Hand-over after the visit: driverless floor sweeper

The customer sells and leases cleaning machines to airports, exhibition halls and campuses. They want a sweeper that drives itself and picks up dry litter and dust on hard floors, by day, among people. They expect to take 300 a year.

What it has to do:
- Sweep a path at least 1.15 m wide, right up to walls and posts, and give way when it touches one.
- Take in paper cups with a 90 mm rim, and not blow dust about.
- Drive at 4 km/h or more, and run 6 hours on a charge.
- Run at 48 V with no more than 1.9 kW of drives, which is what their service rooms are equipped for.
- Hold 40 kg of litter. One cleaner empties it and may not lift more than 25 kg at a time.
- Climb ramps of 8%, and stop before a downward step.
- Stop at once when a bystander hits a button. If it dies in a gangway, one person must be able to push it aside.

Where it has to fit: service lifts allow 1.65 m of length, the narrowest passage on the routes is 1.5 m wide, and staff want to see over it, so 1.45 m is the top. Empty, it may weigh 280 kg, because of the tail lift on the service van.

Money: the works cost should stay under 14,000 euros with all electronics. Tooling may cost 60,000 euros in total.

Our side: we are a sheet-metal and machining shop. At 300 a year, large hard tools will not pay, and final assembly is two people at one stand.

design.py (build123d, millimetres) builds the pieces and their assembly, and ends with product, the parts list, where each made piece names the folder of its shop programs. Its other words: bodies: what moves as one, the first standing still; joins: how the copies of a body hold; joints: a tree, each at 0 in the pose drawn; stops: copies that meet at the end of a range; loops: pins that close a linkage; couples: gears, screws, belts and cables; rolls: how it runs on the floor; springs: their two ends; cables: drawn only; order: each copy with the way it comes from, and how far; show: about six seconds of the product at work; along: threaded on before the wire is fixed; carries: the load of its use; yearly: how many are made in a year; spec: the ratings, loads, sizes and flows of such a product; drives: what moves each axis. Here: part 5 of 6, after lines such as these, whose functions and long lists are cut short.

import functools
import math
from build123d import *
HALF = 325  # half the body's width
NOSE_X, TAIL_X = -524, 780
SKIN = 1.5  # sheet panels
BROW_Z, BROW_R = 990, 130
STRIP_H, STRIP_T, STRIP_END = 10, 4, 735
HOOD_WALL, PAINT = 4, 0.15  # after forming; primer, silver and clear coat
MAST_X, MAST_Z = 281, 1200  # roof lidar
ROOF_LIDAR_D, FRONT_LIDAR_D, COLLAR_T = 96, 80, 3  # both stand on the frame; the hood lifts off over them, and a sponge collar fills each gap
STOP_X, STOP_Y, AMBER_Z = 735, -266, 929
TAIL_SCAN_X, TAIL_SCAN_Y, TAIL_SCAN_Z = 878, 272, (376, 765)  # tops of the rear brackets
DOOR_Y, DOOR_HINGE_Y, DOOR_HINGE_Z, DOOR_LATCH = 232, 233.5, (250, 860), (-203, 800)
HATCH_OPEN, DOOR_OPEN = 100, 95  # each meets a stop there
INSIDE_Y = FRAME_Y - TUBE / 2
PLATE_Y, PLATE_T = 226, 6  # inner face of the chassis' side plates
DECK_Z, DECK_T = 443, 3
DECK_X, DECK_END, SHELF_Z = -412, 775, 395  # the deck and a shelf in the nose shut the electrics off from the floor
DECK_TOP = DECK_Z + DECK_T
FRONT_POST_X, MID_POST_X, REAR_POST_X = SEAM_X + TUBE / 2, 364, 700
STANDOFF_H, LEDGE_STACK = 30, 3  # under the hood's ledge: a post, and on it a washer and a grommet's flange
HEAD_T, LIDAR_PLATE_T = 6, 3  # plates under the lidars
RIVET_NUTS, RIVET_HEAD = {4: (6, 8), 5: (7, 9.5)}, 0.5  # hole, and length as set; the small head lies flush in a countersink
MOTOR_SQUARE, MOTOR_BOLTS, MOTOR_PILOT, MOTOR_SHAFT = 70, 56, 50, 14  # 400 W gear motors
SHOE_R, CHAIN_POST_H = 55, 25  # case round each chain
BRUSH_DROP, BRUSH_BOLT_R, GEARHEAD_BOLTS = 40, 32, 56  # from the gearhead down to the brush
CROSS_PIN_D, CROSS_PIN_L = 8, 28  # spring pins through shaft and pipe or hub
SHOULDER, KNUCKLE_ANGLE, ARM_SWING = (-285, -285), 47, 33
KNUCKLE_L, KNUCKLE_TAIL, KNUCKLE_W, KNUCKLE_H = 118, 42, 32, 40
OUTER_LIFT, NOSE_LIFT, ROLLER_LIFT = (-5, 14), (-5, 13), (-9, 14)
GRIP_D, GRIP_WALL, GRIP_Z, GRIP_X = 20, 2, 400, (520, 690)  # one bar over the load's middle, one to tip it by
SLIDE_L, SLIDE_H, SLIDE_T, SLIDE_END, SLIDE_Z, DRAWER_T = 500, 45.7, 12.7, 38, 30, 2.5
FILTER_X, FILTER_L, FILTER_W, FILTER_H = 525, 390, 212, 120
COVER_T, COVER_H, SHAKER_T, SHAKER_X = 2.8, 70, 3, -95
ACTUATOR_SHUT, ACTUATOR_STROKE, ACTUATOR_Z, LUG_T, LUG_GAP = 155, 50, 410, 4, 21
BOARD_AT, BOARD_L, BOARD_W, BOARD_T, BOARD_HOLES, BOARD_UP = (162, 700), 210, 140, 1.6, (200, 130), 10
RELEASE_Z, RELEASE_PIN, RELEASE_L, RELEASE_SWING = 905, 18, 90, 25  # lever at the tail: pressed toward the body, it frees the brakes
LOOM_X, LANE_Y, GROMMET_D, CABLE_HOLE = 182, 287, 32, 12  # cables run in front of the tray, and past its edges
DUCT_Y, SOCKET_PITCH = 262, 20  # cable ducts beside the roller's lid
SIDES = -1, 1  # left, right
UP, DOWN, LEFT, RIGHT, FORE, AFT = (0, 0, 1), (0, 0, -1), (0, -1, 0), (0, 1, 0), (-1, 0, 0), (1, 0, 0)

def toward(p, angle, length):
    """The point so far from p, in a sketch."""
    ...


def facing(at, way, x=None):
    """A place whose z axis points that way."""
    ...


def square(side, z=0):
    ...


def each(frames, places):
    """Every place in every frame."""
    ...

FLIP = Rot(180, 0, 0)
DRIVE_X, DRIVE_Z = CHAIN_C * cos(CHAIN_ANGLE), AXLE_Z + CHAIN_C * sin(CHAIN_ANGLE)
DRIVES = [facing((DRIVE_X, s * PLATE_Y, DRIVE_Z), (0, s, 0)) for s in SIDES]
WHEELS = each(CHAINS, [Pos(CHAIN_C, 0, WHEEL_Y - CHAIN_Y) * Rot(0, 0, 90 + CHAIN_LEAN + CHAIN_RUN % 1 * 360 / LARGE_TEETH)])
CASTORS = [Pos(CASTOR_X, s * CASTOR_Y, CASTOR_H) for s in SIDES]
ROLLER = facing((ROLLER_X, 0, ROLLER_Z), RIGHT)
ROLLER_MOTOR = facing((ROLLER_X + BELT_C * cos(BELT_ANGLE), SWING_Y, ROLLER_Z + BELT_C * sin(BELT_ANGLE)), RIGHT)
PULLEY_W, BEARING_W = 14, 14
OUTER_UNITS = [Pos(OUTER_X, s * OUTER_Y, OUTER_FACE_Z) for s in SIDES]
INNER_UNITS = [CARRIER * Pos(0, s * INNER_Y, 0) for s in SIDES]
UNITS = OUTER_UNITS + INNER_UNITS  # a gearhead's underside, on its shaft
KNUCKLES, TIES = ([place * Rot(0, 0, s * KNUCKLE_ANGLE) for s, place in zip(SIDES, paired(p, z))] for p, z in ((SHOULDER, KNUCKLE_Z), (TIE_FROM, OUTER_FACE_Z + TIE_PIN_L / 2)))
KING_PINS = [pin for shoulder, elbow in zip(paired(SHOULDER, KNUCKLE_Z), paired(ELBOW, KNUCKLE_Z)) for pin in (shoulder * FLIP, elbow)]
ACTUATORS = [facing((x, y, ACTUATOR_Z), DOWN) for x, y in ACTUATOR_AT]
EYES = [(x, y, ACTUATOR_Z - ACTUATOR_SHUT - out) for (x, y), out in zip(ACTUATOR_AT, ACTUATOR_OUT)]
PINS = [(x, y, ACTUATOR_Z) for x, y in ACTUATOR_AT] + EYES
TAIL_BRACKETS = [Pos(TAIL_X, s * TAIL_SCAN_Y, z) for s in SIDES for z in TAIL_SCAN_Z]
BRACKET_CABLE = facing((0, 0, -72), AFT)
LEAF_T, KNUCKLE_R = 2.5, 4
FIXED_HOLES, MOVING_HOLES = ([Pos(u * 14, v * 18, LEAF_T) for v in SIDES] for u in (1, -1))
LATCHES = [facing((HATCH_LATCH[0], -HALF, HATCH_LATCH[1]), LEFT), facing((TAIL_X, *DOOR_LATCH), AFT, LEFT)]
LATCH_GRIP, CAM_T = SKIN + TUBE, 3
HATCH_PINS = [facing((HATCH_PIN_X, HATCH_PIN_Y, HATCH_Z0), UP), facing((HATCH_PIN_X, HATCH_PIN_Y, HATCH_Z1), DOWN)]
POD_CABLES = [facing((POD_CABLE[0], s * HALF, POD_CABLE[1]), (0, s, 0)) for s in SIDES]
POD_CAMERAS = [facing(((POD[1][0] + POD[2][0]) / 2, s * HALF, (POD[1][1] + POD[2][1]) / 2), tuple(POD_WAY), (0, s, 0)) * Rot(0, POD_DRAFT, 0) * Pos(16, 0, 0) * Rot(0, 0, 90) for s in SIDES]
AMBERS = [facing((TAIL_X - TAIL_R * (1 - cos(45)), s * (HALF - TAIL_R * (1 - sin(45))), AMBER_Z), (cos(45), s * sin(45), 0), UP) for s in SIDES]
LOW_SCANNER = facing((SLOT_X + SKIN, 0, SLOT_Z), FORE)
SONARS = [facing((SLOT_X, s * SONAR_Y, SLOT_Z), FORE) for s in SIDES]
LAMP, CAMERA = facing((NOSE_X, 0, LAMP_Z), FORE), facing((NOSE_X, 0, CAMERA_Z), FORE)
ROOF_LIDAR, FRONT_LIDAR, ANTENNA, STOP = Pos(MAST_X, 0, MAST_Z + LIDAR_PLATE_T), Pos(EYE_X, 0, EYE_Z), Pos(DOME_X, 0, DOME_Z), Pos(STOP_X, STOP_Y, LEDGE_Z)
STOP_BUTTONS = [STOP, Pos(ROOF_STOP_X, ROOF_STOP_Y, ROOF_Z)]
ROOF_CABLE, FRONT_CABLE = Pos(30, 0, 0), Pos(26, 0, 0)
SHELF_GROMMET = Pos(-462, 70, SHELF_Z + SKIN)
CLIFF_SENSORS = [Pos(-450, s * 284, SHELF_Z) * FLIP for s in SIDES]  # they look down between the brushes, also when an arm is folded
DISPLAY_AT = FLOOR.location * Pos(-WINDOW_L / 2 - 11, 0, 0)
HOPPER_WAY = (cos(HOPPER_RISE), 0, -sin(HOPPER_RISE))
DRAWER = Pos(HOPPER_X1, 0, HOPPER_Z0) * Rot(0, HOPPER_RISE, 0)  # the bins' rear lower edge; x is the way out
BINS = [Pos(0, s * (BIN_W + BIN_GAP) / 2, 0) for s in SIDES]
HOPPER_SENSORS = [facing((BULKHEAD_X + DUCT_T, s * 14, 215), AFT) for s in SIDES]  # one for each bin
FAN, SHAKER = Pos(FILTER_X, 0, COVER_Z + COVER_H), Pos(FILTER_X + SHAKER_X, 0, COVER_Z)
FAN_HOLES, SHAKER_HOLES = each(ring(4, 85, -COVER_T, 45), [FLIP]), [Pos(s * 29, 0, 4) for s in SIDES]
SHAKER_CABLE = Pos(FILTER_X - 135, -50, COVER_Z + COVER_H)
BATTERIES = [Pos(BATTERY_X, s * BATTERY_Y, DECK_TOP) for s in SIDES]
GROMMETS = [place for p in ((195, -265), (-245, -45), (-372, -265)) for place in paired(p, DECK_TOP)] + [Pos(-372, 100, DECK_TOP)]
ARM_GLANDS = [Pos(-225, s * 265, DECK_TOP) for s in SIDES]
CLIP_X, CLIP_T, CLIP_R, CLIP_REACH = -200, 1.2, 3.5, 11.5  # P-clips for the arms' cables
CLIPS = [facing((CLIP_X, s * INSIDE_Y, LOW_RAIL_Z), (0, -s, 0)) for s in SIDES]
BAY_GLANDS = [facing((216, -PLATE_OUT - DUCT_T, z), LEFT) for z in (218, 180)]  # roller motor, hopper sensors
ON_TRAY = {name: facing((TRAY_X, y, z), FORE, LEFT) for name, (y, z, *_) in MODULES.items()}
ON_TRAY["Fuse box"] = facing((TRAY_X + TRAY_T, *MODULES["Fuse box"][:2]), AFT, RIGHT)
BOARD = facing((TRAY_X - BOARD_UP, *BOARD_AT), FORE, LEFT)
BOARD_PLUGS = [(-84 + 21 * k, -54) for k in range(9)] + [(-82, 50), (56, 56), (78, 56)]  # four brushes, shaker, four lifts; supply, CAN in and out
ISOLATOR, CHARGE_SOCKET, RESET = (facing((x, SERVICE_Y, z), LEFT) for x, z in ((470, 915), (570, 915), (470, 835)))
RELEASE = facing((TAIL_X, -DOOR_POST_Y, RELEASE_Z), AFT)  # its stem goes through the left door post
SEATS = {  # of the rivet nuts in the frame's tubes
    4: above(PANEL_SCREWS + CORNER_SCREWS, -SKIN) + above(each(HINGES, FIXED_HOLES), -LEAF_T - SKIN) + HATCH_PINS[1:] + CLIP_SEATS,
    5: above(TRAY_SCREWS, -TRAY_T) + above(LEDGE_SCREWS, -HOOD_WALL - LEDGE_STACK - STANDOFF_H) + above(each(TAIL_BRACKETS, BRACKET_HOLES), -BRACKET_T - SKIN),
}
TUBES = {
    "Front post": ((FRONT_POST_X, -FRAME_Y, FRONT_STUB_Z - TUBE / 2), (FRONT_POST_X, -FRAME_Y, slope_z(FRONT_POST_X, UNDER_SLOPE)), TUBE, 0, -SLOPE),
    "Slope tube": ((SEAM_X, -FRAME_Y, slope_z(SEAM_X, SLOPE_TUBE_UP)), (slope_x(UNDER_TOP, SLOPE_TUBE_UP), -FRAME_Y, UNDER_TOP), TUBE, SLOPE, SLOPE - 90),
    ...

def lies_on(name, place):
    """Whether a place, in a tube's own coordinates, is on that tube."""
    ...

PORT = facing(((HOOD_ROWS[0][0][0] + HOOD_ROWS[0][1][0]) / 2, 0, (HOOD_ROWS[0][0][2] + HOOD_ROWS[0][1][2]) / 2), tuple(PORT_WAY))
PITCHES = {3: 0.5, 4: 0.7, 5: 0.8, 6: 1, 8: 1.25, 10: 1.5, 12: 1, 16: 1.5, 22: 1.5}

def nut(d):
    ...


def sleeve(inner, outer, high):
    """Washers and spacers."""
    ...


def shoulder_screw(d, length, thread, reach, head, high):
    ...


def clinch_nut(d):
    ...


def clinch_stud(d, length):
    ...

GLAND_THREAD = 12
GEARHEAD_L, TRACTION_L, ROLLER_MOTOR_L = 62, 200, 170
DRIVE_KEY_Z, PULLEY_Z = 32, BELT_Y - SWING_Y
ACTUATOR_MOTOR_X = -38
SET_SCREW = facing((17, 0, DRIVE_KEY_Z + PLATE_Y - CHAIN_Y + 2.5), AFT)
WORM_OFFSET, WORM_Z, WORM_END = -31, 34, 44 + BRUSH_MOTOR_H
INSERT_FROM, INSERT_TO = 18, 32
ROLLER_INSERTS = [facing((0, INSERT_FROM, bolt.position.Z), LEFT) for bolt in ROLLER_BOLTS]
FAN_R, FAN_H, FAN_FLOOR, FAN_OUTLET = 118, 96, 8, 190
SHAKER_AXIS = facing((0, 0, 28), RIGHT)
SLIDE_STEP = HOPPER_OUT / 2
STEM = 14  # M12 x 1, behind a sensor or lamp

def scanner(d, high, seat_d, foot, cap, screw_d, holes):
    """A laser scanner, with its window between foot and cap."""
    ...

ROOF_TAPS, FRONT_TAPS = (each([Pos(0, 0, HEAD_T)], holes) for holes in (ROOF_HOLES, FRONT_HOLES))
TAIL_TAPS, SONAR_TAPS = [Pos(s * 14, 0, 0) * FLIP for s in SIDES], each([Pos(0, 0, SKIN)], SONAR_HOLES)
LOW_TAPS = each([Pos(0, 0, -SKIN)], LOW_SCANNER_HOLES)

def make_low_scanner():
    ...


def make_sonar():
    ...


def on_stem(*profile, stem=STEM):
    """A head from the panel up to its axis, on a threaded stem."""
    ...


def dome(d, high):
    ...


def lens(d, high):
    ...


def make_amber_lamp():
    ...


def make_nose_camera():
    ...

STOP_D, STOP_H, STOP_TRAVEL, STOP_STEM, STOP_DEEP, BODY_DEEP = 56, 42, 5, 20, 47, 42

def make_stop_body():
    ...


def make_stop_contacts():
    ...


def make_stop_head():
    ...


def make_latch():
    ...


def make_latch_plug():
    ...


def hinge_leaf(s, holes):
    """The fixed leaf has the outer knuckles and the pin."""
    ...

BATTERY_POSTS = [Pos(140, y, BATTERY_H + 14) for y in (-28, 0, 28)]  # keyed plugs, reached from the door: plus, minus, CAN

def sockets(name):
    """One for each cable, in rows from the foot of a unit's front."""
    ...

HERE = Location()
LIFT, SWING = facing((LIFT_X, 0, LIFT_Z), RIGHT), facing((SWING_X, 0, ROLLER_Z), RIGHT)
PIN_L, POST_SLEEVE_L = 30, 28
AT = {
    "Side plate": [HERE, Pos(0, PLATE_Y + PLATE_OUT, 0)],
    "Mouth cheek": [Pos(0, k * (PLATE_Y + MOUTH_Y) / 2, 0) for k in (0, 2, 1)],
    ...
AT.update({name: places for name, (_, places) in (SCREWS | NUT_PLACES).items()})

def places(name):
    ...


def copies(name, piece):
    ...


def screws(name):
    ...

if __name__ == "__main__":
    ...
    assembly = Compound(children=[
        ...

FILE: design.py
        *copies("Front lidar", scanner(FRONT_LIDAR_D, 70, 62, 12, 12, 4, FRONT_TAPS)),  # Front lidar
        *copies("Front collar", sleeve(FRONT_LIDAR_D + 0.1, FRONT_LIDAR_D + 2 * COLLAR_T, HEAD_T)),  # Front collar
        *copies("Tail scanner", scanner(46, 62, 34, 20, 6, 3, TAIL_TAPS)),  # Tail scanner
        *copies("Low scanner", make_low_scanner()),  # Low scanner
        *copies("Sonar", make_sonar()),  # Sonar
        *copies("Cliff sensor", on_stem(*lens(18, 4))),  # Cliff sensor
        *copies("Nose camera", make_nose_camera()),  # Nose camera
        *copies("Antenna", on_stem((45, 0), (46, 0.8), (56, 0.8), (56, 3), (40, 13, 30), (0, 13))),  # Antenna
        *copies("Port sensor", on_stem(*lens(21, 4))),  # Port sensor
        *copies("Pod camera", on_stem(*lens(18, 4), stem=10)),  # Pod camera
        *copies("Head lamp", on_stem(*dome(60, 22))),  # Head lamp
        *copies("Amber lamp", make_amber_lamp()),  # Amber lamp
        *copies("Stop body", make_stop_body()),  # Stop body
        *copies("Stop head", make_stop_head()),  # Stop head
        *copies("Stop contacts", make_stop_contacts()),  # Stop contacts
        *copies("Hatch pivot", shoulder_screw(5, 6, 4, 8, 9, 4)),  # Hatch pivot
        *copies("Hatch washer", sleeve(4.3, 9, 0.8)),  # Hatch washer
        *copies("Fixed leaf", hinge_leaf(1, FIXED_HOLES)),  # Fixed leaf
        *copies("Door leaf", hinge_leaf(-1, MOVING_HOLES)),  # Door leaf
        *copies("Latch", make_latch()),  # Latch
        *copies("Latch plug", make_latch_plug()),  # Latch plug
        *copies("Cam washer", sleeve(5.3, 15, 1)),  # Cam washer
        *copies("Cross pin", sleeve(CROSS_PIN_D - 3, CROSS_PIN_D, CROSS_PIN_L)),  # Cross pin
        *copies("Actuator pin", shoulder_screw(6, PIN_L, 5, 9.5, 10, 4.5)),  # Actuator pin
        *copies("Shaker stud", clinch_stud(4, 12)),  # Shaker stud
        *copies("Camera stud", clinch_stud(3, 8)),  # Camera stud
        *copies("Deck nut", clinch_nut(6)),  # Deck nut
        *copies("Sheet nut", clinch_nut(4)),  # Sheet nut
        *copies("Pan nut", clinch_nut(4)),  # Pan nut
        *copies("Nose nut", clinch_nut(4)),  # Nose nut
        *copies("Rail nut", nut(5)),  # Rail nut
        *copies("Bezel nut", clinch_nut(3)),  # Bezel nut
        *copies("Shaker nut", nut(4)),  # Shaker nut
        *copies("Camera nut", nut(3)),  # Camera nut
        *copies("Pin nut", nut(5)),  # Pin nut
        *copies("Door nut", nut(4)),  # Door nut
        *copies("Stem nut", nut(12)),  # Stem nut
        *copies("Sensor nut", nut(12)),  # Sensor nut
        *copies("Latch nut", nut(16)),  # Latch nut
        *screws("Stub screw"),  # Stub screw
        *screws("Sprocket screw"),  # Sprocket screw
        *screws("Cap screw"),  # Cap screw
        *screws("Set screw"),  # Set screw
        *screws("Motor screw"),  # Motor screw
        *screws("Castor screw"),  # Castor screw
        *screws("Gearhead screw"),  # Gearhead screw
        *screws("Shaft screw"),  # Shaft screw
        *screws("Brush screw"),  # Brush screw
        *screws("Housing screw"),  # Housing screw
        *screws("End screw"),  # End screw
        *screws("Roller bolt"),  # Roller bolt
        *screws("Case screw"),  # Case screw
        *screws("Guard screw"),  # Guard screw
        *screws("Bay screw"),  # Bay screw
        *screws("Clip screw"),  # Clip screw
        *screws("Pan screw"),  # Pan screw
        *screws("Strap screw"),  # Strap screw
        *screws("Deflector screw"),  # Deflector screw
        *screws("Slide screw"),  # Slide screw
        *screws("Drawer screw"),  # Drawer screw
        *screws("Fan screw"),  # Fan screw
        *screws("Battery screw"),  # Battery screw
        *screws("Tray screw"),  # Tray screw
        *screws("Unit screw"),  # Unit screw
        *screws("Board screw"),  # Board screw
        *screws("Roof lidar screw"),  # Roof lidar screw
        *screws("Front lidar screw"),  # Front lidar screw
        *screws("Ledge screw"),  # Ledge screw
        *screws("Slot screw"),  # Slot screw
        *screws("Nose screw"),  # Nose screw
        *screws("Panel screw"),  # Panel screw
        *screws("Corner screw"),  # Corner screw
        *screws("Bezel screw"),  # Bezel screw
        *screws("Pod screw"),  # Pod screw
        *screws("Bracket screw"),  # Bracket screw
        *screws("Scanner screw"),  # Scanner screw
        *screws("Hinge screw"),  # Hinge screw
        *screws("Door screw"),  # Door screw
        *screws("Cam screw"),  # Cam screw
    ])

# ---------------------------------------------------------------- pieces
STEEL, SHEET, ALLOY, ALLOY_SHEET = "mild steel S235", "steel DC01", "aluminium 6061-T6", "aluminium 5052-H32"
BLACK, GREY, SILVER, PLASTIC, ZINC = "#1e1e20 paint", "#424244 paint", "#d2d3d9 paint", "#1a1a1c plastic", "zinc steel"
CHASSIS = ["Side plate", "Deck", "Scroll", "Bulkhead", "Mouth cheek", "Chain shoe", "Castor plate", "Deflector arm", *TUBES, "Mast head", "Stay head", "Actuator lug", "Hatch lug", "Service panel"]
MADE = [
    (STEEL, BLACK, [*CHASSIS, "Gland cover", "Belt cover", "Lift hub", "Lift lug", "King pin", "Arm post", "Spring post", "Tie post", "Buffer tab", "Nose carrier", "Carrier lug", "Swing tube",
                    "Drive arm", "Idler arm", "Baffle", "Belt hoop", "Belt lid", "Belly pan", "Drawer", "Drawer handle"]),
    ("structural steel S355", BLACK, ["Arm plate", "Finger", "Tail bracket"]),  # about 195 MPa under a hand's 200 N
    (STEEL, ZINC, ["Lift shaft", "Swing shaft", "Swing lever", "Tie", "Cross strap", "Side strap", "Deflector strap", "Latch cam"]),
    (SHEET, GREY, ["Arm bezel", "Hatch", "Rear door"]),
    (ALLOY_SHEET, GREY, ["Left panel", "Right panel"]),
    (SHEET, BLACK, ["Nose", "Nose shelf", "Slot liner", "Left corner", "Right corner", "Wheel cap"]),
    ("steel C45", "steel", ["Stub axle", "Roller shaft"]),
    ("spring steel", "steel", ["Arm spring"]),
    (ALLOY, "black anodised aluminium", ["Wheel hub", "Knuckle"]),
    (ALLOY, "aluminium", ["Brush hub", "Bearing housing", "Roller pulley", "Motor pulley", "Bearing spacer", "Hopper handle"]),
    (ALLOY_SHEET, "aluminium", ["Tray", "Shaker frame", "Chain guard", "Roller lid", "Lid guide", "Hopper tub", "Left hopper side", "Right hopper side", "Hood rail"]),
    (ALLOY_SHEET, BLACK, ["Lidar plate"]),
    ("aluminium 1050-H14", BLACK, ["Brush guard"]),
    ("ABS", SILVER, ["Hood"]),
    ("ABS", PLASTIC, ["Filter cover"]),
    ("ABS", "#343436 plastic", ["Left pod", "Right pod"]),
    ("acrylic", "#2a303c plastic", ["Window"]),
    ("rubber", "black rubber", ["Litter flap", "Rear skirt", "Side skirt", "Deflector"]),
    ("rubber NR", "black rubber", ["Tyre"]),
    ("foam", "black rubber", ["Hopper seal", "Lip seal", "Filter gasket"]),
    ("FR4", "green", ["Brush board"]),
]


def thread(male, d, a, b):
    return {"male": male, "d": d, "pitch": PITCHES[d], "from": list(a), "to": list(b)}


def taps(d, depth, holes):
    return [thread(False, d, hole.position, (hole * Pos(0, 0, -depth)).position) for hole in holes]


def stud(d, length):
    return [thread(True, d, (0, 0, 0), (0, 0, -length))]


def unit(name, material, finish, grams, threads=(), **more):
    return {"bought": name, "material": material, "finish": finish, "grams": grams, **({"threads": threads} if threads else {}), **more}


TRACTION = "brushless gear motor 48 V 400 W, planetary 12:1, with encoder and 48 V spring brake 2 N m with hand release"
ROLLER_DRIVE = "brushless gear motor 48 V 400 W, planetary 5:1, with Hall sensors"
BRUSH_DRIVE = "DC gear motor 24 V 90 W, spur gearbox 30:1, 100 rpm"
NOSE_DRIVE = "DC gear motor 24 V 90 W, worm gearbox 30:1, 100 rpm"
LIFTER = f"electric linear actuator 24 V 1 A, 500 N, 12 mm/s, stroke {ACTUATOR_STROKE}, self-locking, with potentiometer and adjustable end switches"
CASTOR = "black swivel castor 100 x 32, polyurethane, 150 kg, holes 60 x 80"
BLOWER, VIBRATOR = "brushless motor 48 V 150 W with radial fan, 450 m3/h", "vibration motor 24 V 30 W"
BUTTON, HINGE, LATCH = "emergency stop button 22 mm, 56 mm head, 2 NC", f"friction hinge 44 x 52, 1.5 N m, with a stop at {DOOR_OPEN} degrees", "quarter-turn key latch, 20 x 78, M16"
SLIDE = f"telescopic ball slide {SLIDE_L}, full extension, 45.7 x 12.7, 68 kg a pair, with out-stops, lock-in catch and release lever"
RELEASER = "spring-return hand lever M22 for two Bowden cables, with a switch 12 V"
BOUGHT = {
    **{f"Wheel bearing {ring}": unit("sealed ball bearing 6205-2RS, 25 x 52 x 15", "bearing steel", "steel", grams) for ring, grams in (("inner", 40), ("outer", 88))},
    **{f"Roller bearing {ring}": unit("sealed ball bearing 6204-2RS C3, 20 x 47 x 14", "bearing steel", "steel", grams) for ring, grams in (("inner", 32), ("outer", 74))},
    "Circlip": unit("shaft circlip DIN 471 25 x 1.2, groove 23.9 x 1.3", "spring steel", "blackened steel", 1.8, flexible=True),
    "Wheel sprocket": unit("plate sprocket 06B-1, 30 teeth, finished bore 58, four holes", "steel C45", "steel", 140),
    "Motor sprocket": unit("sprocket 06B-1, 15 teeth, bore 14, keyway 5", "steel C45", "steel", 170, taps(5, 8, [SET_SCREW])),
    "Chain": unit("roller chain 06B-1, simplex, 88 pitches, with a connecting link", "steel", "blackened steel", 345),
    "Belt": unit("link V-belt SPZ 662", "polyurethane rubber", "black rubber", 75, flexible=True),
    "Traction gearmotor": unit(TRACTION, "aluminium and steel", BLACK, 3900, taps(6, 14, square(MOTOR_BOLTS))),
    "Traction shaft": unit(TRACTION, "steel", "steel", 90, taps(5, 12.5, [Pos(0, 0, 44)])),
    "Roller gearmotor": unit(ROLLER_DRIVE, "aluminium and steel", BLACK, 3100, taps(6, 14, square(MOTOR_BOLTS))),
    "Roller motor shaft": unit(ROLLER_DRIVE, "steel", "steel", 65, taps(5, 12.5, [Pos(0, 0, PULLEY_Z + PULLEY_W / 2 - 0.5)])),
    **{name: unit(sold, "aluminium and steel", BLACK, 2400, taps(5, 13, each(square(GEARHEAD_BOLTS), [FLIP]))) for name, sold in (("Brush gearmotor", BRUSH_DRIVE), ("Nose gearmotor", NOSE_DRIVE))},
    **{name: unit(sold, "steel", "steel", 80, taps(5, 12.5, [Pos(0, 0, BRUSH_DROP - 0.5)])) for name, sold in (("Brush shaft", BRUSH_DRIVE), ("Nose shaft", NOSE_DRIVE))},
    **{name: unit(f"parallel key DIN6885 A {size}, steel C45", "steel C45", "steel", grams) for name, size, grams in (
        ("Drive key", "5 x 5 x 20", 3.7), ("Brush key", "5 x 5 x 20", 3.7), ("Motor key", "5 x 5 x 12", 2.1), ("Pulley key", "6 x 6 x 14", 3.6))},
    "Cross pin": unit("coiled spring pin ISO 8750 8 x 28", "spring steel", "blackened steel", 6.7),
    "Motor washer": {"bought": "ISO7089 M6"},
    "Hatch washer": {"bought": "ISO7089 M4"},
    "Shaker stud": {"bought": "STUD M4x12"},
    "Camera stud": {"bought": "STUD M3x8", "finish": BLACK},
    "Shaft washer": unit("large or penny washer M5, 20 x 1.2, zinc steel", "steel", ZINC, 2.8),
    "End washer": unit("large or penny washer M6, 25 x 1.5, zinc steel", "steel", ZINC, 5.4),
    "Cam washer": unit("large or penny washer ISO7093 M5, 15 x 1, zinc steel", "steel", ZINC, 1.2),
    "Castor top": unit(CASTOR, "steel", BLACK, 295),
    "Castor fork": unit(CASTOR, "steel", BLACK, 304),
    "Castor wheel": unit(CASTOR, "polyurethane", "black rubber", 198),
    **{name: unit("flanged plain bush 20 x 23 x 7", "bronze", "bronze", 9) for name in ("Plate bush", "Carrier bush")},
    **{name: unit("flanged plain bush 20 x 23 x 11.5", "bronze", "bronze", 13) for name in ("Knuckle bush", "Hub bush")},
    "Shim": unit("pack of shim rings DIN 988 20 x 28, 2 thick as drawn", "steel", "steel", 4.6),
    "Tie pin": unit("low-head shoulder screw 8 x 6, M6, 12.9", "alloy steel 12.9", "blackened steel", 7, stud(6, 6)),
    "Holding stud": unit("low-head shoulder screw 8 x 3.2, M6, 12.9", "alloy steel 12.9", "blackened steel", 6, stud(6, 7)),
    "Stop ring": unit("rubber sleeve 20 x 26 x 30", "rubber", "black rubber", 8),
    "Case spacer": unit("aluminium spacer 4.3 x 8 x 22", "aluminium", "aluminium", 2),
    **{f"Slide {member}": unit(SLIDE, "steel", ZINC, grams) for member, grams in (("case", 330), ("middle", 300), ("runner", 200))},
    "Actuator pin": unit("shoulder screw 6 x 30, M5, 12.9", "alloy steel 12.9", "blackened steel", 10, stud(5, 9.5)),
    "Hatch pivot": unit("shoulder screw 5 x 6, M4, 12.9", "alloy steel 12.9", "blackened steel", 3.4, stud(4, 8)),
    "Arm buffer": unit("rubber buffer 20 x 15, M6 stud", "rubber", "black rubber", 12, stud(6, 6)),
    "Hopper buffer": unit("round rubber cord 25, cut to length, for bonding", "rubber", "black rubber", 22),
    "Hood buffer": unit("rubber buffer 20 x 50, M5 stud", "rubber", "black rubber", 24, stud(5, 10)),
    "Ball stud": unit("ball stud 8, M5 x 10", "steel", ZINC, 5, [thread(True, 5, (0, 0, 0), (0, 0, 10))]),
    "Hood socket": unit("rubber socket for a ball stud 8, for a 14 mm hole", "rubber", "black rubber", 2.5, flexible=True),
    "Ledge grommet": unit("rubber grommet for a 12 mm hole, 4 mm panel", "rubber", "black rubber", 1.2, flexible=True),
    "Ledge collar": unit("flanged grommet collar 5.4 x 8 x 9", "steel", ZINC, 3.5),
    "Ledge washer": unit("large or penny washer ISO7093 M5, 15 x 1, zinc steel", "steel", "blackened steel", 1.2),
    **{name: unit("self-adhesive sponge rubber tape 6 x 3", "foam", "black rubber", 1, flexible=True) for name in ("Roof collar", "Front collar")},
    "Outer brush": unit("side brush 340, nylon bristles in a PP disc with steel bushes", "PP", "#252527 plastic", 900),
    "Nose brush": unit("side brush 280, nylon bristles in a PP disc with steel bushes", "PP", "#252527 plastic", 700),
    "Upper roller half": unit("half shell of a roller brush 250 x 380, PP bristles, for a 25 shaft, with steel bushes", "PP", PLASTIC, 1600),
    "Lower roller half": unit("half shell of a roller brush 250 x 380, PP bristles, for a 25 shaft, with M6 inserts", "PP", PLASTIC, 1600, taps(6, INSERT_TO - INSERT_FROM, ROLLER_INSERTS)),
    "Actuator": unit(LIFTER, "aluminium and zinc", "aluminium", 660),
    "Actuator rod": unit(LIFTER, "stainless steel", "chrome", 200),
    "Filter": unit("panel filter 390 x 212 x 120, pleated polyester, 3.6 m2, with a handle", "polyester", "white plastic", 2400),
    "Filter post": unit("steel spacer post M6 x 120, stud 7", "steel", ZINC, 80, stud(6, 7) + taps(6, 14.4, [Pos(0, 0, FILTER_H)])),
    "Star knob": unit("star knob 25, M6x12 stud, DIN 6336", "PA6 and steel", PLASTIC, 11, stud(6, 12)),
    "Fan": unit(BLOWER, "PA6 and steel", PLASTIC, 2700, taps(5, FAN_FLOOR, each([Pos(0, 0, COVER_T)], FAN_HOLES))),
    "Impeller": unit(BLOWER, "aluminium", "aluminium", 500),
    "Shaker": unit(VIBRATOR, "aluminium and steel", "aluminium", 420),
    "Shaker weight": unit(VIBRATOR, "steel", "steel", 50),
    "Battery": unit("LiFePO4 battery 48 V 50 Ah, 100 A, with BMS, 60 A fuse, protection and thermistors", "steel", "#27466e paint", 22000),
    "Computer": unit("navigation computer 48 V 45 W with inertial unit, CAN, Ethernet and 12 V sensor outputs", "aluminium", "aluminium", 1900),
    "Router": unit("mobile router with satellite receiver 12 V 5 W", "aluminium", BLACK, 220),
    "Stop relay": unit("configurable two-channel safety relay 48 V 3 W, with OSSD, watchdog and reset inputs and a 12 V sensor output", "PA6", "yellow plastic", 260),
    "Fuse box": unit("fuse box 58 V, main fuse 80 A, two pack fuses 50 A, branch fuses and negative bar", "PA6", PLASTIC, 450),
    "Contactor": unit("contactor 48 V 150 A with three outputs fused 40 A", "PA6 and copper", PLASTIC, 650),
    "Converter": unit("potted DC-DC converter 48 V to 24 V 50 A, current limited", "aluminium", "aluminium", 1400),
    "Traction driver": unit("two-axis servo driver 48 V 2 x 25 A with brake outputs", "aluminium", BLACK, 750),
    "Roller driver": unit("two-channel brushless driver 48 V 25 A + 8 A", "aluminium", BLACK, 450),
    **{name: unit(f"countersunk steel rivet nut M{d}, grip 1 to 3, as set", "steel", ZINC, grams, taps(d, d + 0.5, [Pos(0, 0, d + 0.5 - RIVET_NUTS[d][1])]))
       for name, d, grams in (("Panel rivet nut", 4, 1.1), ("Rivet nut", 5, 1.7))},
    "Board standoff": unit("brass spacer post M3 x 10, stud 6", "brass", "brass", 2.2, stud(3, 6) + taps(3, 7.2, [Pos(0, 0, BOARD_UP)])),
    "Ledge standoff": unit("brass spacer post M5 x 30, stud 10", "brass", "brass", 13, stud(5, 10) + taps(5, 12, [Pos(0, 0, STANDOFF_H)])),
    "Guard post": unit("brass spacer post M5 x 25, stud 6", "brass", "brass", 11, stud(5, PLATE_T) + taps(5, 12, [Pos(0, 0, CHAIN_POST_H)])),
    "Isolator": unit("battery isolator switch 48 V 100 A, M22", "PA6", "red plastic", 110, stud(22, BODY_DEEP)),
    "Charge socket": unit("charging socket 58 V 30 A, M22", "PA6", PLASTIC, 50, stud(22, BODY_DEEP)),
    "Reset button": unit("push button 22 mm, 12 V, 1 NO", "PA6", "blue plastic", 30, stud(22, BODY_DEEP)),
    "Release body": unit(RELEASER, "zinc", ZINC, 120, stud(22, BODY_DEEP)),
    "Release lever": unit(RELEASER, "PA6 and steel", "yellow plastic", 45),
    "Ring nut": unit("panel nut M22 x 1.5", "PA6", PLASTIC, 3, taps(22, 6, [FLIP])),
    "Stop body": unit(BUTTON, "PA6", "red plastic", 20, stud(22, STOP_STEM - 6)),
    "Stop contacts": unit(BUTTON, "PA6", "grey plastic", 28),
    "Stop head": unit(BUTTON, "PA6", "#f0413c plastic", 30),
    **{name: unit(f"rubber grommet with a slit membrane for a 32 mm hole, {t:g} mm panel", "rubber", "black rubber", 5, flexible=True) for name, t in (("Deck grommet", DECK_T), ("Shelf grommet", SKIN))},
    "Gland": unit("cable gland M16 x 1.5, long thread, cable 4.5 to 10 mm, nylon, IP68", "PA6", PLASTIC, 7, stud(16, GLAND_THREAD)),
    "Gland nut": unit("nylon locknut M16 x 1.5", "PA6", PLASTIC, 1.3, taps(16, 5, [FLIP])),
    "Cable clip": unit("nylon P-clip for a 7 mm cable and an M4 screw", "PA6", PLASTIC, 0.6),
    "Cable duct": unit("self-adhesive slotted cable duct 40 x 100 with lid, 280 long", "PVC", "grey plastic", 160),
    "Cable sleeve": unit("slit rubber cable bush for a 12 mm hole, 6 long", "rubber", "black rubber", 0.6, flexible=True),
    "Post sleeve": unit("slit rubber cable bush for a 12 mm hole, 28 long", "rubber", "black rubber", 2.7, flexible=True),
    "Light strip": unit("LED light strip 12 V 15 W in a PVC sleeve, 4 x 10", "PVC", "#10e6f0 plastic", 170),
    "Display": unit("display 12.1 inch 12 V 8 W", "glass and steel", "#14284a plastic", 750),
    "Roof lidar": unit("16-line lidar 12 V 9 W", "aluminium", PLASTIC, 870, taps(5, 15, ROOF_TAPS)),
    "Front lidar": unit("lidar 12 V 6 W", "aluminium", PLASTIC, 420, taps(4, 12, FRONT_TAPS)),
    "Tail scanner": unit("laser range sensor 12 V 1.5 W", "PC", PLASTIC, 110, taps(3, 9, TAIL_TAPS)),
    "Low scanner": unit("safety laser scanner 12 V 4 W, two OSSD outputs", "PC", PLASTIC, 280, taps(3, 8, LOW_TAPS)),
    "Cliff sensor": unit("optical floor sensor 12 V 0.4 W, range 0.6 m, M12 stem", "PC", PLASTIC, 15, stud(12, STEM)),
    "Sonar": unit("ultrasonic sensor 12 V 0.3 W", "PC", PLASTIC, 35, taps(3, 8, SONAR_TAPS)),
    "Nose camera": unit("camera 12 V 1.5 W", "PC", "#050506 plastic", 45),
    "Antenna": unit("satellite antenna 5 V 0.2 W, M12 stem", "ASA", "#55555a plastic", 150, stud(12, STEM)),
    "Port sensor": unit("ultrasonic sensor 12 V 0.3 W, M12 stem", "PC", PLASTIC, 12, stud(12, STEM)),
    "Pod camera": unit("camera 12 V 1 W, M12 stem", "aluminium", PLASTIC, 12, stud(12, 10)),
    "Hopper sensor": unit("inductive proximity sensor 12 V 0.2 W, M12, factor 1, range 8 mm", "brass", "chrome", 25, stud(12, 30)),
    "Head lamp": unit("LED lamp 12 V 3 W, 60 mm dome, M12 stem", "PC", "white plastic", 60, stud(12, STEM)),
    "Amber lamp": unit("LED marker lamp 12 V 1 W, 44 mm, M12 stem", "PC", "#e08a30 plastic", 25, stud(12, STEM)),
    "Fixed leaf": unit(HINGE, "steel", BLACK, 36),
    "Door leaf": unit(HINGE, "steel", BLACK, 26),
    "Latch": unit(LATCH, "zinc", "#050506 paint", 45, stud(16, LATCH_GRIP - 0.1)),
    "Latch plug": unit(LATCH, "zinc", "chrome", 22, taps(5, 10, [Pos(0, 0, -LATCH_GRIP - 2.8) * FLIP])),
}


def named(name, *shares, of=None):
    """Names of a piece's copies: all, or some of so many equal shares."""
    count = len(places(name))
    size = count // (of or count)
    return [f"{name}-{k + 1}" for k in range(count) if not shares or k // size in shares]


def all_of(*names):
    return [copy for name in names for copy in named(name)]


def share(k, *names, of=2):
    return [copy for name in names for copy in named(name, k, of=of)]


# ---------------------------------------------------------------- what moves, and how
HANDS = "left", "right"
BRUSHES = "left outer brush", "right outer brush", "left nose brush", "right nose brush"
BRUSH_DRIVES = [share(k, f"{kind} gearmotor", f"{kind} shaft") for kind in ("Brush", "Nose") for k in range(2)]
LIFTS = ("left", LIFT, OUTER_LIFT), ("right", LIFT, OUTER_LIFT), ("nose", LIFT, NOSE_LIFT), ("roller", SWING, ROLLER_LIFT)
BODIES = {
    "frame": [],
    **{f"{hand} lift": share(k, "Lift hub", "Hub bush", "Finger", "Lift lug", "Buffer tab", "Arm buffer", "Spring post", "Arm spring", "Tie post", "Stop ring")
       + [f"{name}-{2 * k + 1}" for name in ("King pin", "Tie pin", "End washer", "End screw")] for k, hand in enumerate(HANDS)},
    "nose lift": all_of("Nose carrier", "Carrier lug", "Carrier bush", "Nose gearmotor") + share(1, "Gearhead screw"),
    "roller lift": all_of("Swing shaft", "Swing tube", "Swing lever", "Drive arm", "Idler arm", "Baffle", "Belt hoop", "Belt lid", "Case spacer", "Case screw", "Bearing housing", "Housing screw",
                          "Roller bearing outer", "Roller gearmotor", "Belt", "Rear skirt")
    + named("Cross pin", 1, 2) + share(2, "Motor washer", "Motor screw", of=3) + share(1, "Cross strap", "Sheet nut") + share(1, "Strap screw", of=3),
    "roller": all_of("Lower roller half", "Upper roller half", "Roller bolt", "Roller shaft", "Pulley key", "Roller pulley", "Roller bearing inner") + ["End washer-5", "End screw-5"],
    "roller drive": all_of("Roller motor shaft", "Motor key", "Motor pulley") + share(4, "Shaft washer", "Shaft screw", of=5),
    "impeller": ["Impeller-1"],
    "shaker": ["Shaker weight-1"],
    "slides": all_of("Slide middle"),
    "hopper": all_of("Drawer", "Drawer handle", "Hopper buffer", "Slide runner", "Drawer screw"),
    **{f"{hand} bin": share(k, "Hopper tub", "Left hopper side", "Right hopper side", "Hopper handle") for k, hand in enumerate(HANDS)},
    "hatch": ["Hatch-1", "Left pod-1", "Stem nut-6", "Cable sleeve-1"] + share(0, "Pod screw", "Pod camera", "Latch", "Latch nut"),
    "door": all_of("Rear door", "Door leaf", "Door screw", "Door nut") + share(1, "Latch", "Latch nut"),
    "stop button": ["Stop head-1"],
    "roof stop button": ["Stop head-2"],
    "brake release": ["Release lever-1"],
}
BODIES["left lift"] += ["Lift shaft-1", "Cross pin-1", "End washer-6", "End screw-6"]
JOINTS, LOOPS, COUPLES, DRIVEN, STOPS = [], [], [], [], []


def joint(name, on, place, kind="hinge", **more):
    """About or along the place's z axis."""
    JOINTS.append({"name": name, "type": kind, "on": on, "moves": name, "at": list(place.position), "axis": list(place.z_axis.direction), **more})


def span(values):
    """From the least to the most, rounded outward to a tenth."""
    return [math.floor(10 * min(values)) / 10, math.ceil(10 * max(values)) / 10]


def drive(name, by, rated, peak, speed, brake=False):
    DRIVEN.append({"joint": name, "by": by, "rated": rated, "peak": peak, "speed": speed, "brake": brake})


for k, (name, pivot, lift) in enumerate(LIFTS):
    pin, eye = Vector(PINS[k]), Vector(EYES[k])
    ends = [pivot.position + (eye - pivot.position).rotate(Axis.Y, angle) - pin for angle in lift]
    BODIES[f"{name} actuator"], BODIES[f"{name} rod"] = named("Actuator", k), named("Actuator rod", k)
    BODIES[f"{name} lift"] += named("Actuator pin", len(LIFTS) + k) + named("Pin nut", len(LIFTS) + k)
    joint(f"{name} lift", "frame", facing(pivot.position, RIGHT), range=list(lift))
    joint(f"{name} actuator", "frame", facing(pin, RIGHT), range=span([math.degrees(math.atan2(-end.X, -end.Z)) for end in ends]))
    joint(f"{name} rod", f"{name} actuator", ACTUATORS[k], "slide", range=span([end.length - (eye - pin).length for end in ends]))
    LOOPS.append({"between": [f"{name} rod", f"{name} lift"], "at": list(eye), "axis": list(RIGHT)})  # the disc brushes' pins bear at the top of their slots
    arm = abs(pin.X - pivot.position.X)  # 500 N and 12 mm/s on this lever
    drive(f"{name} lift", share(k, "Actuator", "Actuator rod", of=len(LIFTS)), 0.5 * arm, 0.5 * arm, round(math.degrees(12 / arm)), True)  # a self-locking screw is the brake

for k, hand in enumerate(HANDS):
    BODIES[f"{hand} wheel"] = share(k, "Wheel hub", "Tyre", "Wheel cap", "Cap screw", "Wheel sprocket", "Sprocket screw", "Wheel bearing outer")
    BODIES[f"{hand} drive"] = share(k, "Traction shaft", "Drive key", "Motor sprocket", "Set screw")
    BODIES[f"{hand} castor"], BODIES[f"{hand} castor wheel"] = named("Castor fork", k), named("Castor wheel", k)
    BODIES[f"{hand} knuckle"], BODIES[f"{hand} tie"] = share(k, "Knuckle", "Knuckle bush"), named("Tie", k)
    BODIES[f"{hand} arm"] = (share(k, "Arm plate", "Arm post", "Brush guard", "Brush gearmotor") + share(k, "Gearhead screw", of=4)
                             + [f"{name}-{2 * k + 2}" for name in ("King pin", "Tie pin", "End washer", "End screw")])
    joint(f"{hand} wheel", "frame", facing(WHEELS[k].position, LEFT))
    joint(f"{hand} drive", "frame", facing(DRIVES[k].position, LEFT))
    joint(f"{hand} castor", "frame", CASTORS[k])
    joint(f"{hand} castor wheel", f"{hand} castor", facing(AT["Castor wheel"][k].position, LEFT))
    fold = (UP, DOWN)[k]
    joint(f"{hand} knuckle", f"{hand} lift", facing(KNUCKLES[k].position, fold), range=[0, ARM_SWING])
    joint(f"{hand} arm", f"{hand} knuckle", facing(KING_PINS[2 * k + 1].position, fold), range=[-ARM_SWING, 0])
    joint(f"{hand} tie", f"{hand} lift", facing(TIES[k].position, fold), range=[0, ARM_SWING])
    LOOPS.append({"between": [f"{hand} tie", f"{hand} arm"], "at": list((TIES[k] * Pos(KNUCKLE_L, 0, 0)).position), "axis": list(fold)})
    COUPLES.append({"follows": f"{hand} drive", "drive": f"{hand} wheel", "between": share(k, "Motor sprocket", "Wheel sprocket"), "belt": f"Chain-{k + 1}"})
    STOPS += [{"joint": f"{hand} knuckle", "at": at, "between": share(k, "Knuckle", stop)} for at, stop in ((0, "Stop ring"), (ARM_SWING, "Arm buffer"))]
    drive(f"{hand} wheel", share(k, "Traction gearmotor", "Traction shaft"), 27, 60, 750, True)  # 1.27 N m x 12 x 2 x 0.9; 4.7 km/h; its spring brake gives 53 N m

for k, name in enumerate(BRUSHES):
    BODIES[name] = BRUSH_DRIVES[k][1:] + share(k, "Brush key", "Brush hub", "Brush screw", of=4) + share(k, "Shaft washer", "Shaft screw", of=5) + named(("Outer brush", "Nose brush")[k // 2], k % 2)
    joint(name, ("left arm", "right arm", "nose lift", "nose lift")[k], UNITS[k] * (FLIP, HERE)[k % 2])  # the front of each brush sweeps inward
    drive(name, BRUSH_DRIVES[k], *((6.5, 13), (5, 10))[k // 2], 600)  # 0.29 N m x 30 x 0.75, and x 0.6 through a worm

for k, name in enumerate(("hatch", "door")):
    BODIES[f"{name} latch"] = share(k, "Latch plug", "Latch cam", "Cam washer", "Cam screw")
    joint(f"{name} latch", name, LATCHES[k], range=[0, 90], holds_by=share(k, "Latch", "Latch plug"))

joint("roller", "roller lift", ROLLER)  # its foot runs forward and throws the litter over its top
joint("roller drive", "roller lift", ROLLER_MOTOR)
joint("impeller", "frame", FAN)
joint("shaker", "frame", SHAKER * SHAKER_AXIS)
joint("hatch", "frame", facing(HATCH_PINS[0].position, DOWN), range=[0, HATCH_OPEN], after={"hatch latch": 90}, holds_by="hand")
joint("door", "frame", Pos(TAIL_X + KNUCKLE_R, DOOR_HINGE_Y, DOOR_HINGE_Z[0]), range=[0, DOOR_OPEN], after={"door latch": 90}, holds_by=["Fixed leaf-1", "Door leaf-1"])
STOPS += [{"joint": "hatch", "at": HATCH_OPEN, "between": ["Hatch-1", "Hatch pivot-3"]}, {"joint": "door", "at": DOOR_OPEN, "between": ["Door leaf-1", "Fixed leaf-1"]}]
OPENED = {"door latch": 90, "door": DOOR_OPEN}
for name, on, members in ("slides", "frame", ["Slide case-1", "Slide middle-1"]), ("hopper", "slides", ["Slide middle-1", "Slide runner-1"]):
    joint(name, on, facing(DRAWER.position, HOPPER_WAY), "slide", range=[0, SLIDE_STEP], after=OPENED, holds_by=members)
    STOPS.append({"joint": name, "at": SLIDE_STEP, "between": members})
for hand, place in zip(HANDS, BINS):
    joint(f"{hand} bin", "hopper", place * Pos(GRIP_X[0], 0, GRIP_Z), "slide", range=[0, 120], after={**OPENED, "slides": SLIDE_STEP, "hopper": SLIDE_STEP}, comes_out=True, holds_by="hand")

joint("brake release", "frame", facing((RELEASE * Pos(0, 0, RELEASE_PIN)).position, RIGHT), range=[0, RELEASE_SWING], holds_by=["Release body-1", "Release lever-1"])
joint("stop button", "frame", STOP * FLIP, "slide", range=[0, STOP_TRAVEL], holds_by=["Stop body-1", "Stop head-1"])
joint("roof stop button", "frame", STOP_BUTTONS[1] * FLIP, "slide", range=[0, STOP_TRAVEL], holds_by=["Stop body-2", "Stop head-2"])
COUPLES.append({"follows": "roller drive", "drive": "roller", "between": ["Motor pulley-1", "Roller pulley-1"], "belt": "Belt-1"})
drive("roller", ["Roller gearmotor-1", "Roller motor shaft-1"], 9, 18, 2270)  # 1.27 N m x 5 x 100 / 63 x 0.9
drive("impeller", ["Fan-1", "Impeller-1"], 0.45, 0.9, 18000)
drive("shaker", ["Shaker-1", "Shaker weight-1"], 0.07, 0.2, 18000)


def joined(how, copy, *others):
    return [[copy, other, how] for other in others]


JOINS = [
    *joined("weld", "Deck-1", *all_of("Stay", "Deck tube", "Stay tie", "Side plate", "Front post", "Mid post", "Rear post", "Door post", "Actuator lug", "Scroll", "Mouth cheek")),
    *joined("weld", "Stay tie-1", "Stay-1", "Deck tube-1"),
    *joined("weld", "Castor plate-1", *all_of("Side plate", "Rear post", "Door post")),
    *joined("weld", "Tail tube-1", *all_of("Door post")),
    *joined("weld", "Cross tube-1", *all_of("Mid rail")),
    *joined("weld", "Cross tube-2", "Mast-1", *all_of("Top rail")),
    ["Mast-1", "Mast head-1", "weld"], ["Stay-1", "Stay head-1", "weld"], ["Mid post-1", "Hatch lug-1", "weld"], ["Top rail-1", "Service panel-1", "weld"],
    ["Bulkhead-1", "Mouth cheek-3", "weld"], ["Roller lid-1", "Lid guide-1", "weld"], ["Drawer-1", "Drawer handle-1", "weld"], ["Drive arm-1", "Belt hoop-1", "weld"],
    *joined("weld", "Nose carrier-1", *all_of("Carrier lug")),
    *joined("press", "Nose carrier-1", *all_of("Carrier bush")),
    *joined("weld", "Swing shaft-1", *all_of("Swing lever")),
    *[pair for arm in ("Drive arm-1", "Idler arm-1") for pair in joined("weld", arm, "Swing tube-1", "Baffle-1")],
    *joined("press", "Cross pin-1", "Lift shaft-1", "Lift hub-1"),  # spring pins are drawn as driven in; free they are 8.4 across
    *[[nut_copy, tube_copy, "crimp"] for nut_copy, seat in zip(all_of("Panel rivet nut", "Rivet nut"), SEATS[4] + SEATS[5])
      for name in TUBES for tube_copy, home in zip(named(name), AT[name]) if lies_on(name, home.inverse() * seat)],
    *joined("press", "Deck-1", *all_of("Deck nut")),  # nuts and studs in sheet are clinched: the sheet flows into their shanks
    *joined("press", "Scroll-1", *share(0, "Sheet nut")),
    *joined("press", "Baffle-1", *share(1, "Sheet nut")),
    *joined("press", "Bulkhead-1", *all_of("Pan nut")),
    *joined("press", "Shaker frame-1", *all_of("Shaker stud")),
    *joined("press", "Nose-1", *all_of("Camera stud", "Nose nut")),
    *joined("press", "Roller shaft-1", *all_of("Roller bearing inner")),
    *[[copy, host, "press"] for copy, host in zip(all_of("Cable sleeve", "Post sleeve"), ["Hatch-1", "Right panel-1", *[f"Door post-{k}" for k in (1, 1, 2, 2)]])],
    *joined("weld", "Nose-1", "Slot liner-1", "Nose shelf-1"),
    *joined("glue", "Deck-1", "Hopper seal-1", "Filter gasket-1", *all_of("Cable duct")),
    *joined("glue", "Lip seal-1", "Bulkhead-1", *all_of("Mouth cheek")),
    ["Filter-1", "Filter gasket-2", "glue"], ["Mast head-1", "Roof collar-1", "glue"], ["Stay head-1", "Front collar-1", "glue"],
    *joined("glue", "Drawer-1", *all_of("Hopper buffer")),
    ["Shaker frame-1", "Filter cover-1", "glue"],  # on a bead of polyurethane sealant
    *joined("glue", "Hood-1", "Window-1", "Display-1", "Light strip-1", "Lidar plate-1", *all_of("Hood rail")),
]
for k, hand in enumerate(HANDS):
    JOINS += [
        *joined("weld", f"Side plate-{k + 1}", "Scroll-1", "Bulkhead-1", f"Mouth cheek-{k + 1}", *share(k, "Chain shoe", "Deflector arm", "Outrigger")),
        *joined("press", f"Side plate-{k + 1}", *named("Plate bush", k, k + 2)),
        *joined("weld", f"Front post-{k + 1}", f"Outrigger-{2 * k + 1}", *share(k, "Slope tube", "Low rail")),
        *joined("weld", f"Mid post-{k + 1}", f"Outrigger-{2 * k + 2}", *share(k, "Top rail", "Low rail", "Mid rail", "Rear rail")),
        *joined("weld", f"Rear post-{k + 1}", *share(k, "Top rail", "Rear rail")),
        *joined("weld", f"Slope tube-{k + 1}", *share(k, "Top rail", "Mid rail")),
        *joined("weld", f"Finger-{k + 1}", f"King pin-{2 * k + 1}", *share(k, "Lift hub", "Lift lug", "Buffer tab", "Spring post", "Tie post")),
        *joined("weld", f"Arm plate-{k + 1}", f"King pin-{2 * k + 2}", f"Arm post-{k + 1}"),
        *joined("weld", f"Hopper tub-{k + 1}", *share(k, "Left hopper side", "Right hopper side")),
        *[pair for side in share(k, "Left hopper side", "Right hopper side") for pair in joined("weld", side, *share(k, "Hopper handle"))],
        *joined("press", f"Lift hub-{k + 1}", *share(k, "Hub bush")),
        *joined("press", f"Knuckle-{k + 1}", *share(k, "Knuckle bush")),
        *joined("press", f"Tie post-{k + 1}", f"Stop ring-{k + 1}"),
        *joined("press", f"Ledge grommet-{k + 1}", f"Ledge collar-{k + 1}"),
        *joined("press", f"Cross pin-{k + 2}", "Swing shaft-1", "Swing tube-1"),
        *joined("overmould", f"Tyre-{k + 1}", f"Wheel hub-{k + 1}"),
        *joined("press", f"Wheel hub-{k + 1}", *share(k, "Wheel bearing outer")),
        *joined("press", f"{hand.title()} panel-1", *share(k, "Bezel nut")),
        *joined("press", f"Bearing housing-{k + 1}", *share(k, "Roller bearing outer")),
    ]


# ---------------------------------------------------------------- cables
def cable(d, *way, finish="black rubber"):
    """Straight runs between corners, bent at four diameters; a body's name holds for the corners after it."""
    body, corners = "frame", []
    for item in way:
        if isinstance(item, str):
            body = item
        else:
            corners.append((body, Vector(item.position if isinstance(item, Location) else item)))
    through = []
    for k, ((first, a), (second, b)) in enumerate(zip(corners, corners[1:])):
        along, bend = (b - a).normalized(), min(4 * d, 0.48 * (b - a).length)
        ends = (first, a + along * bend * (k > 0)), (second, b - along * bend * (k < len(corners) - 2))
        through += [[name, [round(n, 1) for n in point], [round(n, 3) for n in along]] for name, point in ends]
    return {"d": d, "finish": finish, "through": through}


def lead(place, z, length):
    """A cable's end on the z axis of a place, and its first corner."""
    return place * Pos(0, 0, z), place * Pos(0, 0, z + length)


SOCKETS = {name: each([place], sockets(name)) for name, place in ON_TRAY.items()}
DUCT_LANES = {s: [(s * (DUCT_Y + dy), DECK_TOP + dz) for dz in range(36, 97, 11) for dy in (-11, 0, 11)] for s in SIDES}
BOARD_SOCKETS = [BOARD * Pos(*p, BOARD_T) for p in BOARD_PLUGS]


def socket(unit, x=LOOM_X):
    """The last corner before a socket, and the socket: one of the board's, or the next free one of a unit on the tray."""
    at = (SOCKETS[unit].pop(0) if isinstance(unit, str) else unit).position
    return (x, at.Y, at.Z), at


def patch(d, a, b, x=LOOM_X, **more):
    return cable(d, *socket(a, x)[::-1], *socket(b, x), **more)


def rising(k, dx, dy, z):
    """Up through a grommet in the deck."""
    x, y, _ = GROMMETS[k].position
    return (x + dx, y + dy, DECK_Z - 30), (x + dx, y + dy, z)


def from_side(y, z, unit, x=LOOM_X):
    """Up beside the roller's lid, and across above its way out."""
    corner, end = socket(unit, x)
    return (x, y, z), (x, y, corner[2]), corner, end


def ducted(s, unit, x=LOOM_X):
    """From the front, through the next free lane of a duct on the deck."""
    y, z = DUCT_LANES[s].pop(0)
    return (-180, y, z), *from_side(y, z, unit, x)


def tray_lane(s, z, x=LOOM_X):
    """From the rear room, past the edge of the tray."""
    return (MAST_X + 50, s * LANE_Y, z), (x, s * LANE_Y, z)


def from_nose(angle):
    """Up through the shelf, and aft over the deck's tube."""
    x, y = toward(tuple(SHELF_GROMMET.position)[:2], angle, 8)
    return (x, y, SHELF_Z - 22), (x, y, 492), (-290, y, 492)


ORANGE, FUSES_X = "#e8701a rubber", MAST_X + 90
MAIN, PACK, BRANCH = 9, 7.5, 6  # single cores, a pair to each way: 16 mm2 for 100 A, 10 mm2 for 70 A, 6 mm2 for 50 A
# Rails and outputs
#   48 V: two packs (10 mm2, a 50 A fuse each) > fuse box > isolator > main fuse 80 A > contactor (16 mm2); the charge socket feeds them through a 30 A fuse (6 mm2).
#   48 V, always on, fused 5 A: computer, stop relay.
#   The stop relay feeds the contactor's coil and enables the brakes' outputs. It drops at either stop button's two contacts, the release lever's switch, the low scanner's two OSSD outputs, either cliff sensor,
#     or the computer's watchdog pulse; after a button or the lever it waits for the reset button. The lever frees the brakes only while it is held.
#   48 V behind the contactor, each fused 40 A (6 mm2): traction driver (2 x 10 A; 25 A peak for 3 s; each motor's cable has its encoder and brake),
#     roller driver (roller 10 A, 20 A peak; fan 3 A), converter (14 A, 25 A peak).
#   24 V, 50 A, from the converter (10 mm2): brush board. Four brushes take 5 A each and 10 A at their peak (fused 10 A, 1.5 mm2), four lifts 1 A each, the shaker 1.3 A: 25 A, and 45 A at most.
#   12 V, 6 A, from the computer, with each signal cable: lidars, range sensors, sonars, cameras, hopper sensors, display, lamps, light strip, router.
#   CAN: computer > each pack; computer > brush board > traction driver > roller driver.
# Each lead has its own keyed plug; those on hood, nose, door and panels are parted when these come off. Plugs and ties are left off
CABLES = [cable(PACK, *lead(pack * post, 0, 70 + 10 * k), (FUSES_X + 60, -130 + 45 * s + 12 * k, 830 + 10 * k), *socket("Fuse box", FUSES_X), finish=ORANGE)
          for s, pack in zip(SIDES, BATTERIES) for k, post in enumerate(BATTERY_POSTS[:2])]
for u in SIDES:
    CABLES += [
        cable(MAIN, *lead(ISOLATOR * Pos(u * 5, 0, 0), -BODY_DEEP, -45), *socket("Fuse box", FUSES_X), finish=ORANGE),
        cable(BRANCH, *lead(CHARGE_SOCKET * Pos(u * 5, 0, 0), -BODY_DEEP, -70), *socket("Fuse box", FUSES_X), finish=ORANGE),
        cable(MAIN, *socket("Fuse box", FUSES_X)[::-1], (FUSES_X, -LANE_Y, 865 + 6 * u), (LOOM_X - 20, -LANE_Y, 865 + 6 * u), *socket("Contactor", LOOM_X - 20), finish=ORANGE),
        *[patch(BRANCH, "Contactor", unit, LOOM_X + 4 * u, finish=ORANGE) for unit in ("Traction driver", "Roller driver", "Converter")],
        patch(PACK, "Converter", BOARD_SOCKETS[9] * Pos(u * 3.8, 0, 0), finish=ORANGE),
    ]
CABLES += [
    *[cable(5, *socket("Fuse box", FUSES_X)[::-1], (FUSES_X, -LANE_Y, z), (LOOM_X, -LANE_Y, z), *socket(unit)) for unit, z in (("Computer", 895), ("Stop relay", 885))],
    *[patch(4, "Stop relay", unit) for unit in ("Contactor", "Traction driver", "Computer")],
    patch(5, "Computer", "Router"),
    patch(4, "Computer", BOARD_SOCKETS[10]),
    patch(4, BOARD_SOCKETS[11], "Traction driver"),
    patch(4, "Traction driver", "Roller driver"),
    cable(4, *lead(STOP, -STOP_DEEP, -27), (REAR_POST_X - 30, -LANE_Y, 945), *tray_lane(-1, 945), *socket("Stop relay")),
    cable(4, *lead(STOP_BUTTONS[1], -STOP_DEEP, -27), *socket("Stop relay")),
    cable(4, *lead(RESET, -BODY_DEEP, -25), (MAST_X + 110, -190, 815), *tray_lane(-1, 815), *socket("Stop relay")),
    cable(3, *lead(RELEASE * Pos(0, -7, 0), -BODY_DEEP, -25), (650, -240, 770), (MAST_X + 110, -240, 770), *tray_lane(-1, 805), *socket("Stop relay")),
    cable(6, *lead(FAN, FAN_H + 70, 22), (MAST_X + 110, -100, 800), *tray_lane(-1, 795), *socket("Roller driver")),
    cable(5, SHAKER * SHAKER_AXIS * Pos(-21, 0, 0), SHAKER * SHAKER_AXIS * Pos(-40, 0, 0), *lead(SHAKER_CABLE, -30, 175), *tray_lane(1, 790), *socket(BOARD_SOCKETS[4])),
    cable(8, "roller lift", *lead(ROLLER_MOTOR, -ROLLER_MOTOR_L, -60), "frame", *lead(BAY_GLANDS[0], -70, 126), (190, -265, 310), rising(0, -6, 0, 0)[0], *from_side(-265, 500, "Roller driver", 189)),
    cable(5, "roller actuator", *lead(ACTUATORS[3] * facing((ACTUATOR_MOTOR_X - 22, 0, 29), FORE), 0, 25), "frame", *rising(0, 8, 0, 500), *from_side(-255, 570, BOARD_SOCKETS[8])),
    cable(6, *lead(ROOF_LIDAR * ROOF_CABLE, 0, -160), (MAST_X + 28, 70, 1015), (LOOM_X, 70, 1015), *socket("Computer")),
    cable(6, *lead(FRONT_LIDAR * FRONT_CABLE, 0, -170), *ducted(1, "Computer")),
    cable(4, *lead(ANTENNA, -STEM, -120), *socket("Router")),
    cable(6, *lead(DISPLAY_AT, -HOOD_WALL - 14, -60), *socket("Computer")),
    cable(3, (600, HALF - STRIP_T, BROW_Z), (600, LANE_Y, BROW_Z), *tray_lane(1, BROW_Z), *socket("Computer")),
    cable(4, *lead(PORT, -STEM, -30), (-440, 40, 492), (-290, 40, 492), *ducted(1, "Computer")),
    cable(4, *lead(CAMERA, -28, -20), *from_nose(300), *ducted(1, "Computer")),
    cable(4, *lead(LAMP, -STEM, -40), *from_nose(0), *ducted(1, "Computer")),
    cable(4, *lead(LOW_SCANNER * Pos(8, 0, 0), -36, -18), (-440, 78, 340), *from_nose(60), *ducted(1, "Computer")),
    cable(4, *lead(LOW_SCANNER * Pos(-8, 0, 0), -36, -18), (-440, 62, 340), *from_nose(240), *ducted(-1, "Stop relay")),
    cable(5, "nose actuator", *lead(ACTUATORS[2] * facing((ACTUATOR_MOTOR_X, -22, 29), LEFT), 0, 40), "frame", *rising(6, 0, 0, 500), *ducted(1, BOARD_SOCKETS[7])),
]
for k, s in enumerate(SIDES):
    hand, tail = HANDS[k], TAIL_BRACKETS[2 * k:]
    lever_x, lever_y = DRIVE_X - 40, s * (PLATE_Y - TRACTION_L + 17)
    CABLES += [
        cable(4, *lead(BATTERIES[k] * BATTERY_POSTS[2], 0, 32), *tray_lane(s, 785), *socket("Computer")),
        cable(9, (DRIVE_X - 28, s * 56, DRIVE_Z), (-251, s * 56, DRIVE_Z), *rising(2 + k, -6, s * 4, 510), *ducted(-1, "Traction driver", LOOM_X - 15)),
        cable(5, (lever_x, lever_y, DRIVE_Z + 5), (lever_x, lever_y, DRIVE_Z + 32), *rising(2 + k, 8, s * 2, 530), (-180, -DUCT_Y + 5 * s, 535), (LOOM_X, -DUCT_Y + 5 * s, 535), (230, -LANE_Y, 640 + 8 * k),
              (MAST_X + 50, -LANE_Y, 750 + 8 * k), (MAST_X + 120, -240, 778 + 8 * k), (650, -240, 778 + 8 * k), *lead(RELEASE * Pos(s * 5, 3, 0), -BODY_DEEP, -55)[::-1], finish="grey rubber"),  # Bowden cable to a brake
        cable(7, f"{hand} arm", *lead(OUTER_UNITS[k] * facing((69, 0, 20), AFT), 0, 40), (-235, s * 440, 188), "frame", (CLIP_X, s * 350, 188), (CLIP_X, s * (INSIDE_Y - CLIP_R - CLIP_T), 188),
              CLIPS[k] * Pos(0, s * 40, CLIP_R + CLIP_T), *lead(ARM_GLANDS[k], -40, 94 + 10 * k), *ducted(1, BOARD_SOCKETS[k])),
        cable(7, "nose lift", *lead(INNER_UNITS[k] * facing((WORM_END, WORM_OFFSET, WORM_Z), AFT), 0, 30), "frame", (-235, s * 90, 300), *rising(2 + k, -1, -s * 7, 500), *ducted(1, BOARD_SOCKETS[2 + k])),
        cable(5, f"{hand} actuator", *lead(ACTUATORS[k] * facing((ACTUATOR_MOTOR_X - 9, 0, 14), DOWN), 0, 15), "frame", rising(4 + k, 0, 0, 495)[1], (-290, s * 255, 495), *ducted(1, BOARD_SOCKETS[5 + k])),
        cable(3, *lead(SONARS[k], 0, -9), (-468, s * 205, 262), (-462, s * 190, 335), (-462, 70 + s * 25, 335), *from_nose(150 - s * 30), *ducted(1, "Computer")),
        cable(3, *lead(CLIFF_SENSORS[k], -STEM, -25), (-425, s * 235, 490), (-290, s * 225, 490), *ducted(-1, "Stop relay")),
        cable(3.5, *lead(HOPPER_SENSORS[k], -30, -12 - 4 * s), (240, -60, 190 + 5 * s), *lead(BAY_GLANDS[1] * Pos(0, 2 * s, 0), -50, 95), (185, -272, 240), (196, -265 + 8 * s, 320),
              *rising(0, 1, 8 * s, 520), *from_side(-265 + 8 * s, 580, "Computer")),
        cable(4, *lead(tail[0] * BRACKET_CABLE, TAIL_SCAN_X - TAIL_X - 21.5, -125), (640, s * 293, 334), (215, s * 293, 334), *rising(k, 6, s * 7, 520), *from_side(s * 275, 580, "Computer")),
        cable(4, *lead(tail[1] * BRACKET_CABLE, TAIL_SCAN_X - TAIL_X - 21.5, -125), (640, s * LANE_Y, 700), *tray_lane(s, 700), *socket("Computer")),
        cable(3, *lead(AMBERS[k], -STEM, -20), (REAR_POST_X, s * LANE_Y, AMBER_Z + 4), *tray_lane(s, 955), *socket("Computer")),
        cable(3, ("hatch", "frame")[k], *lead(POD_CAMERAS[k], -10, -14), *lead(POD_CABLES[k], 12, -45), "frame", (440, s * LANE_Y, 770), *tray_lane(s, 772), *socket("Computer")),
    ]
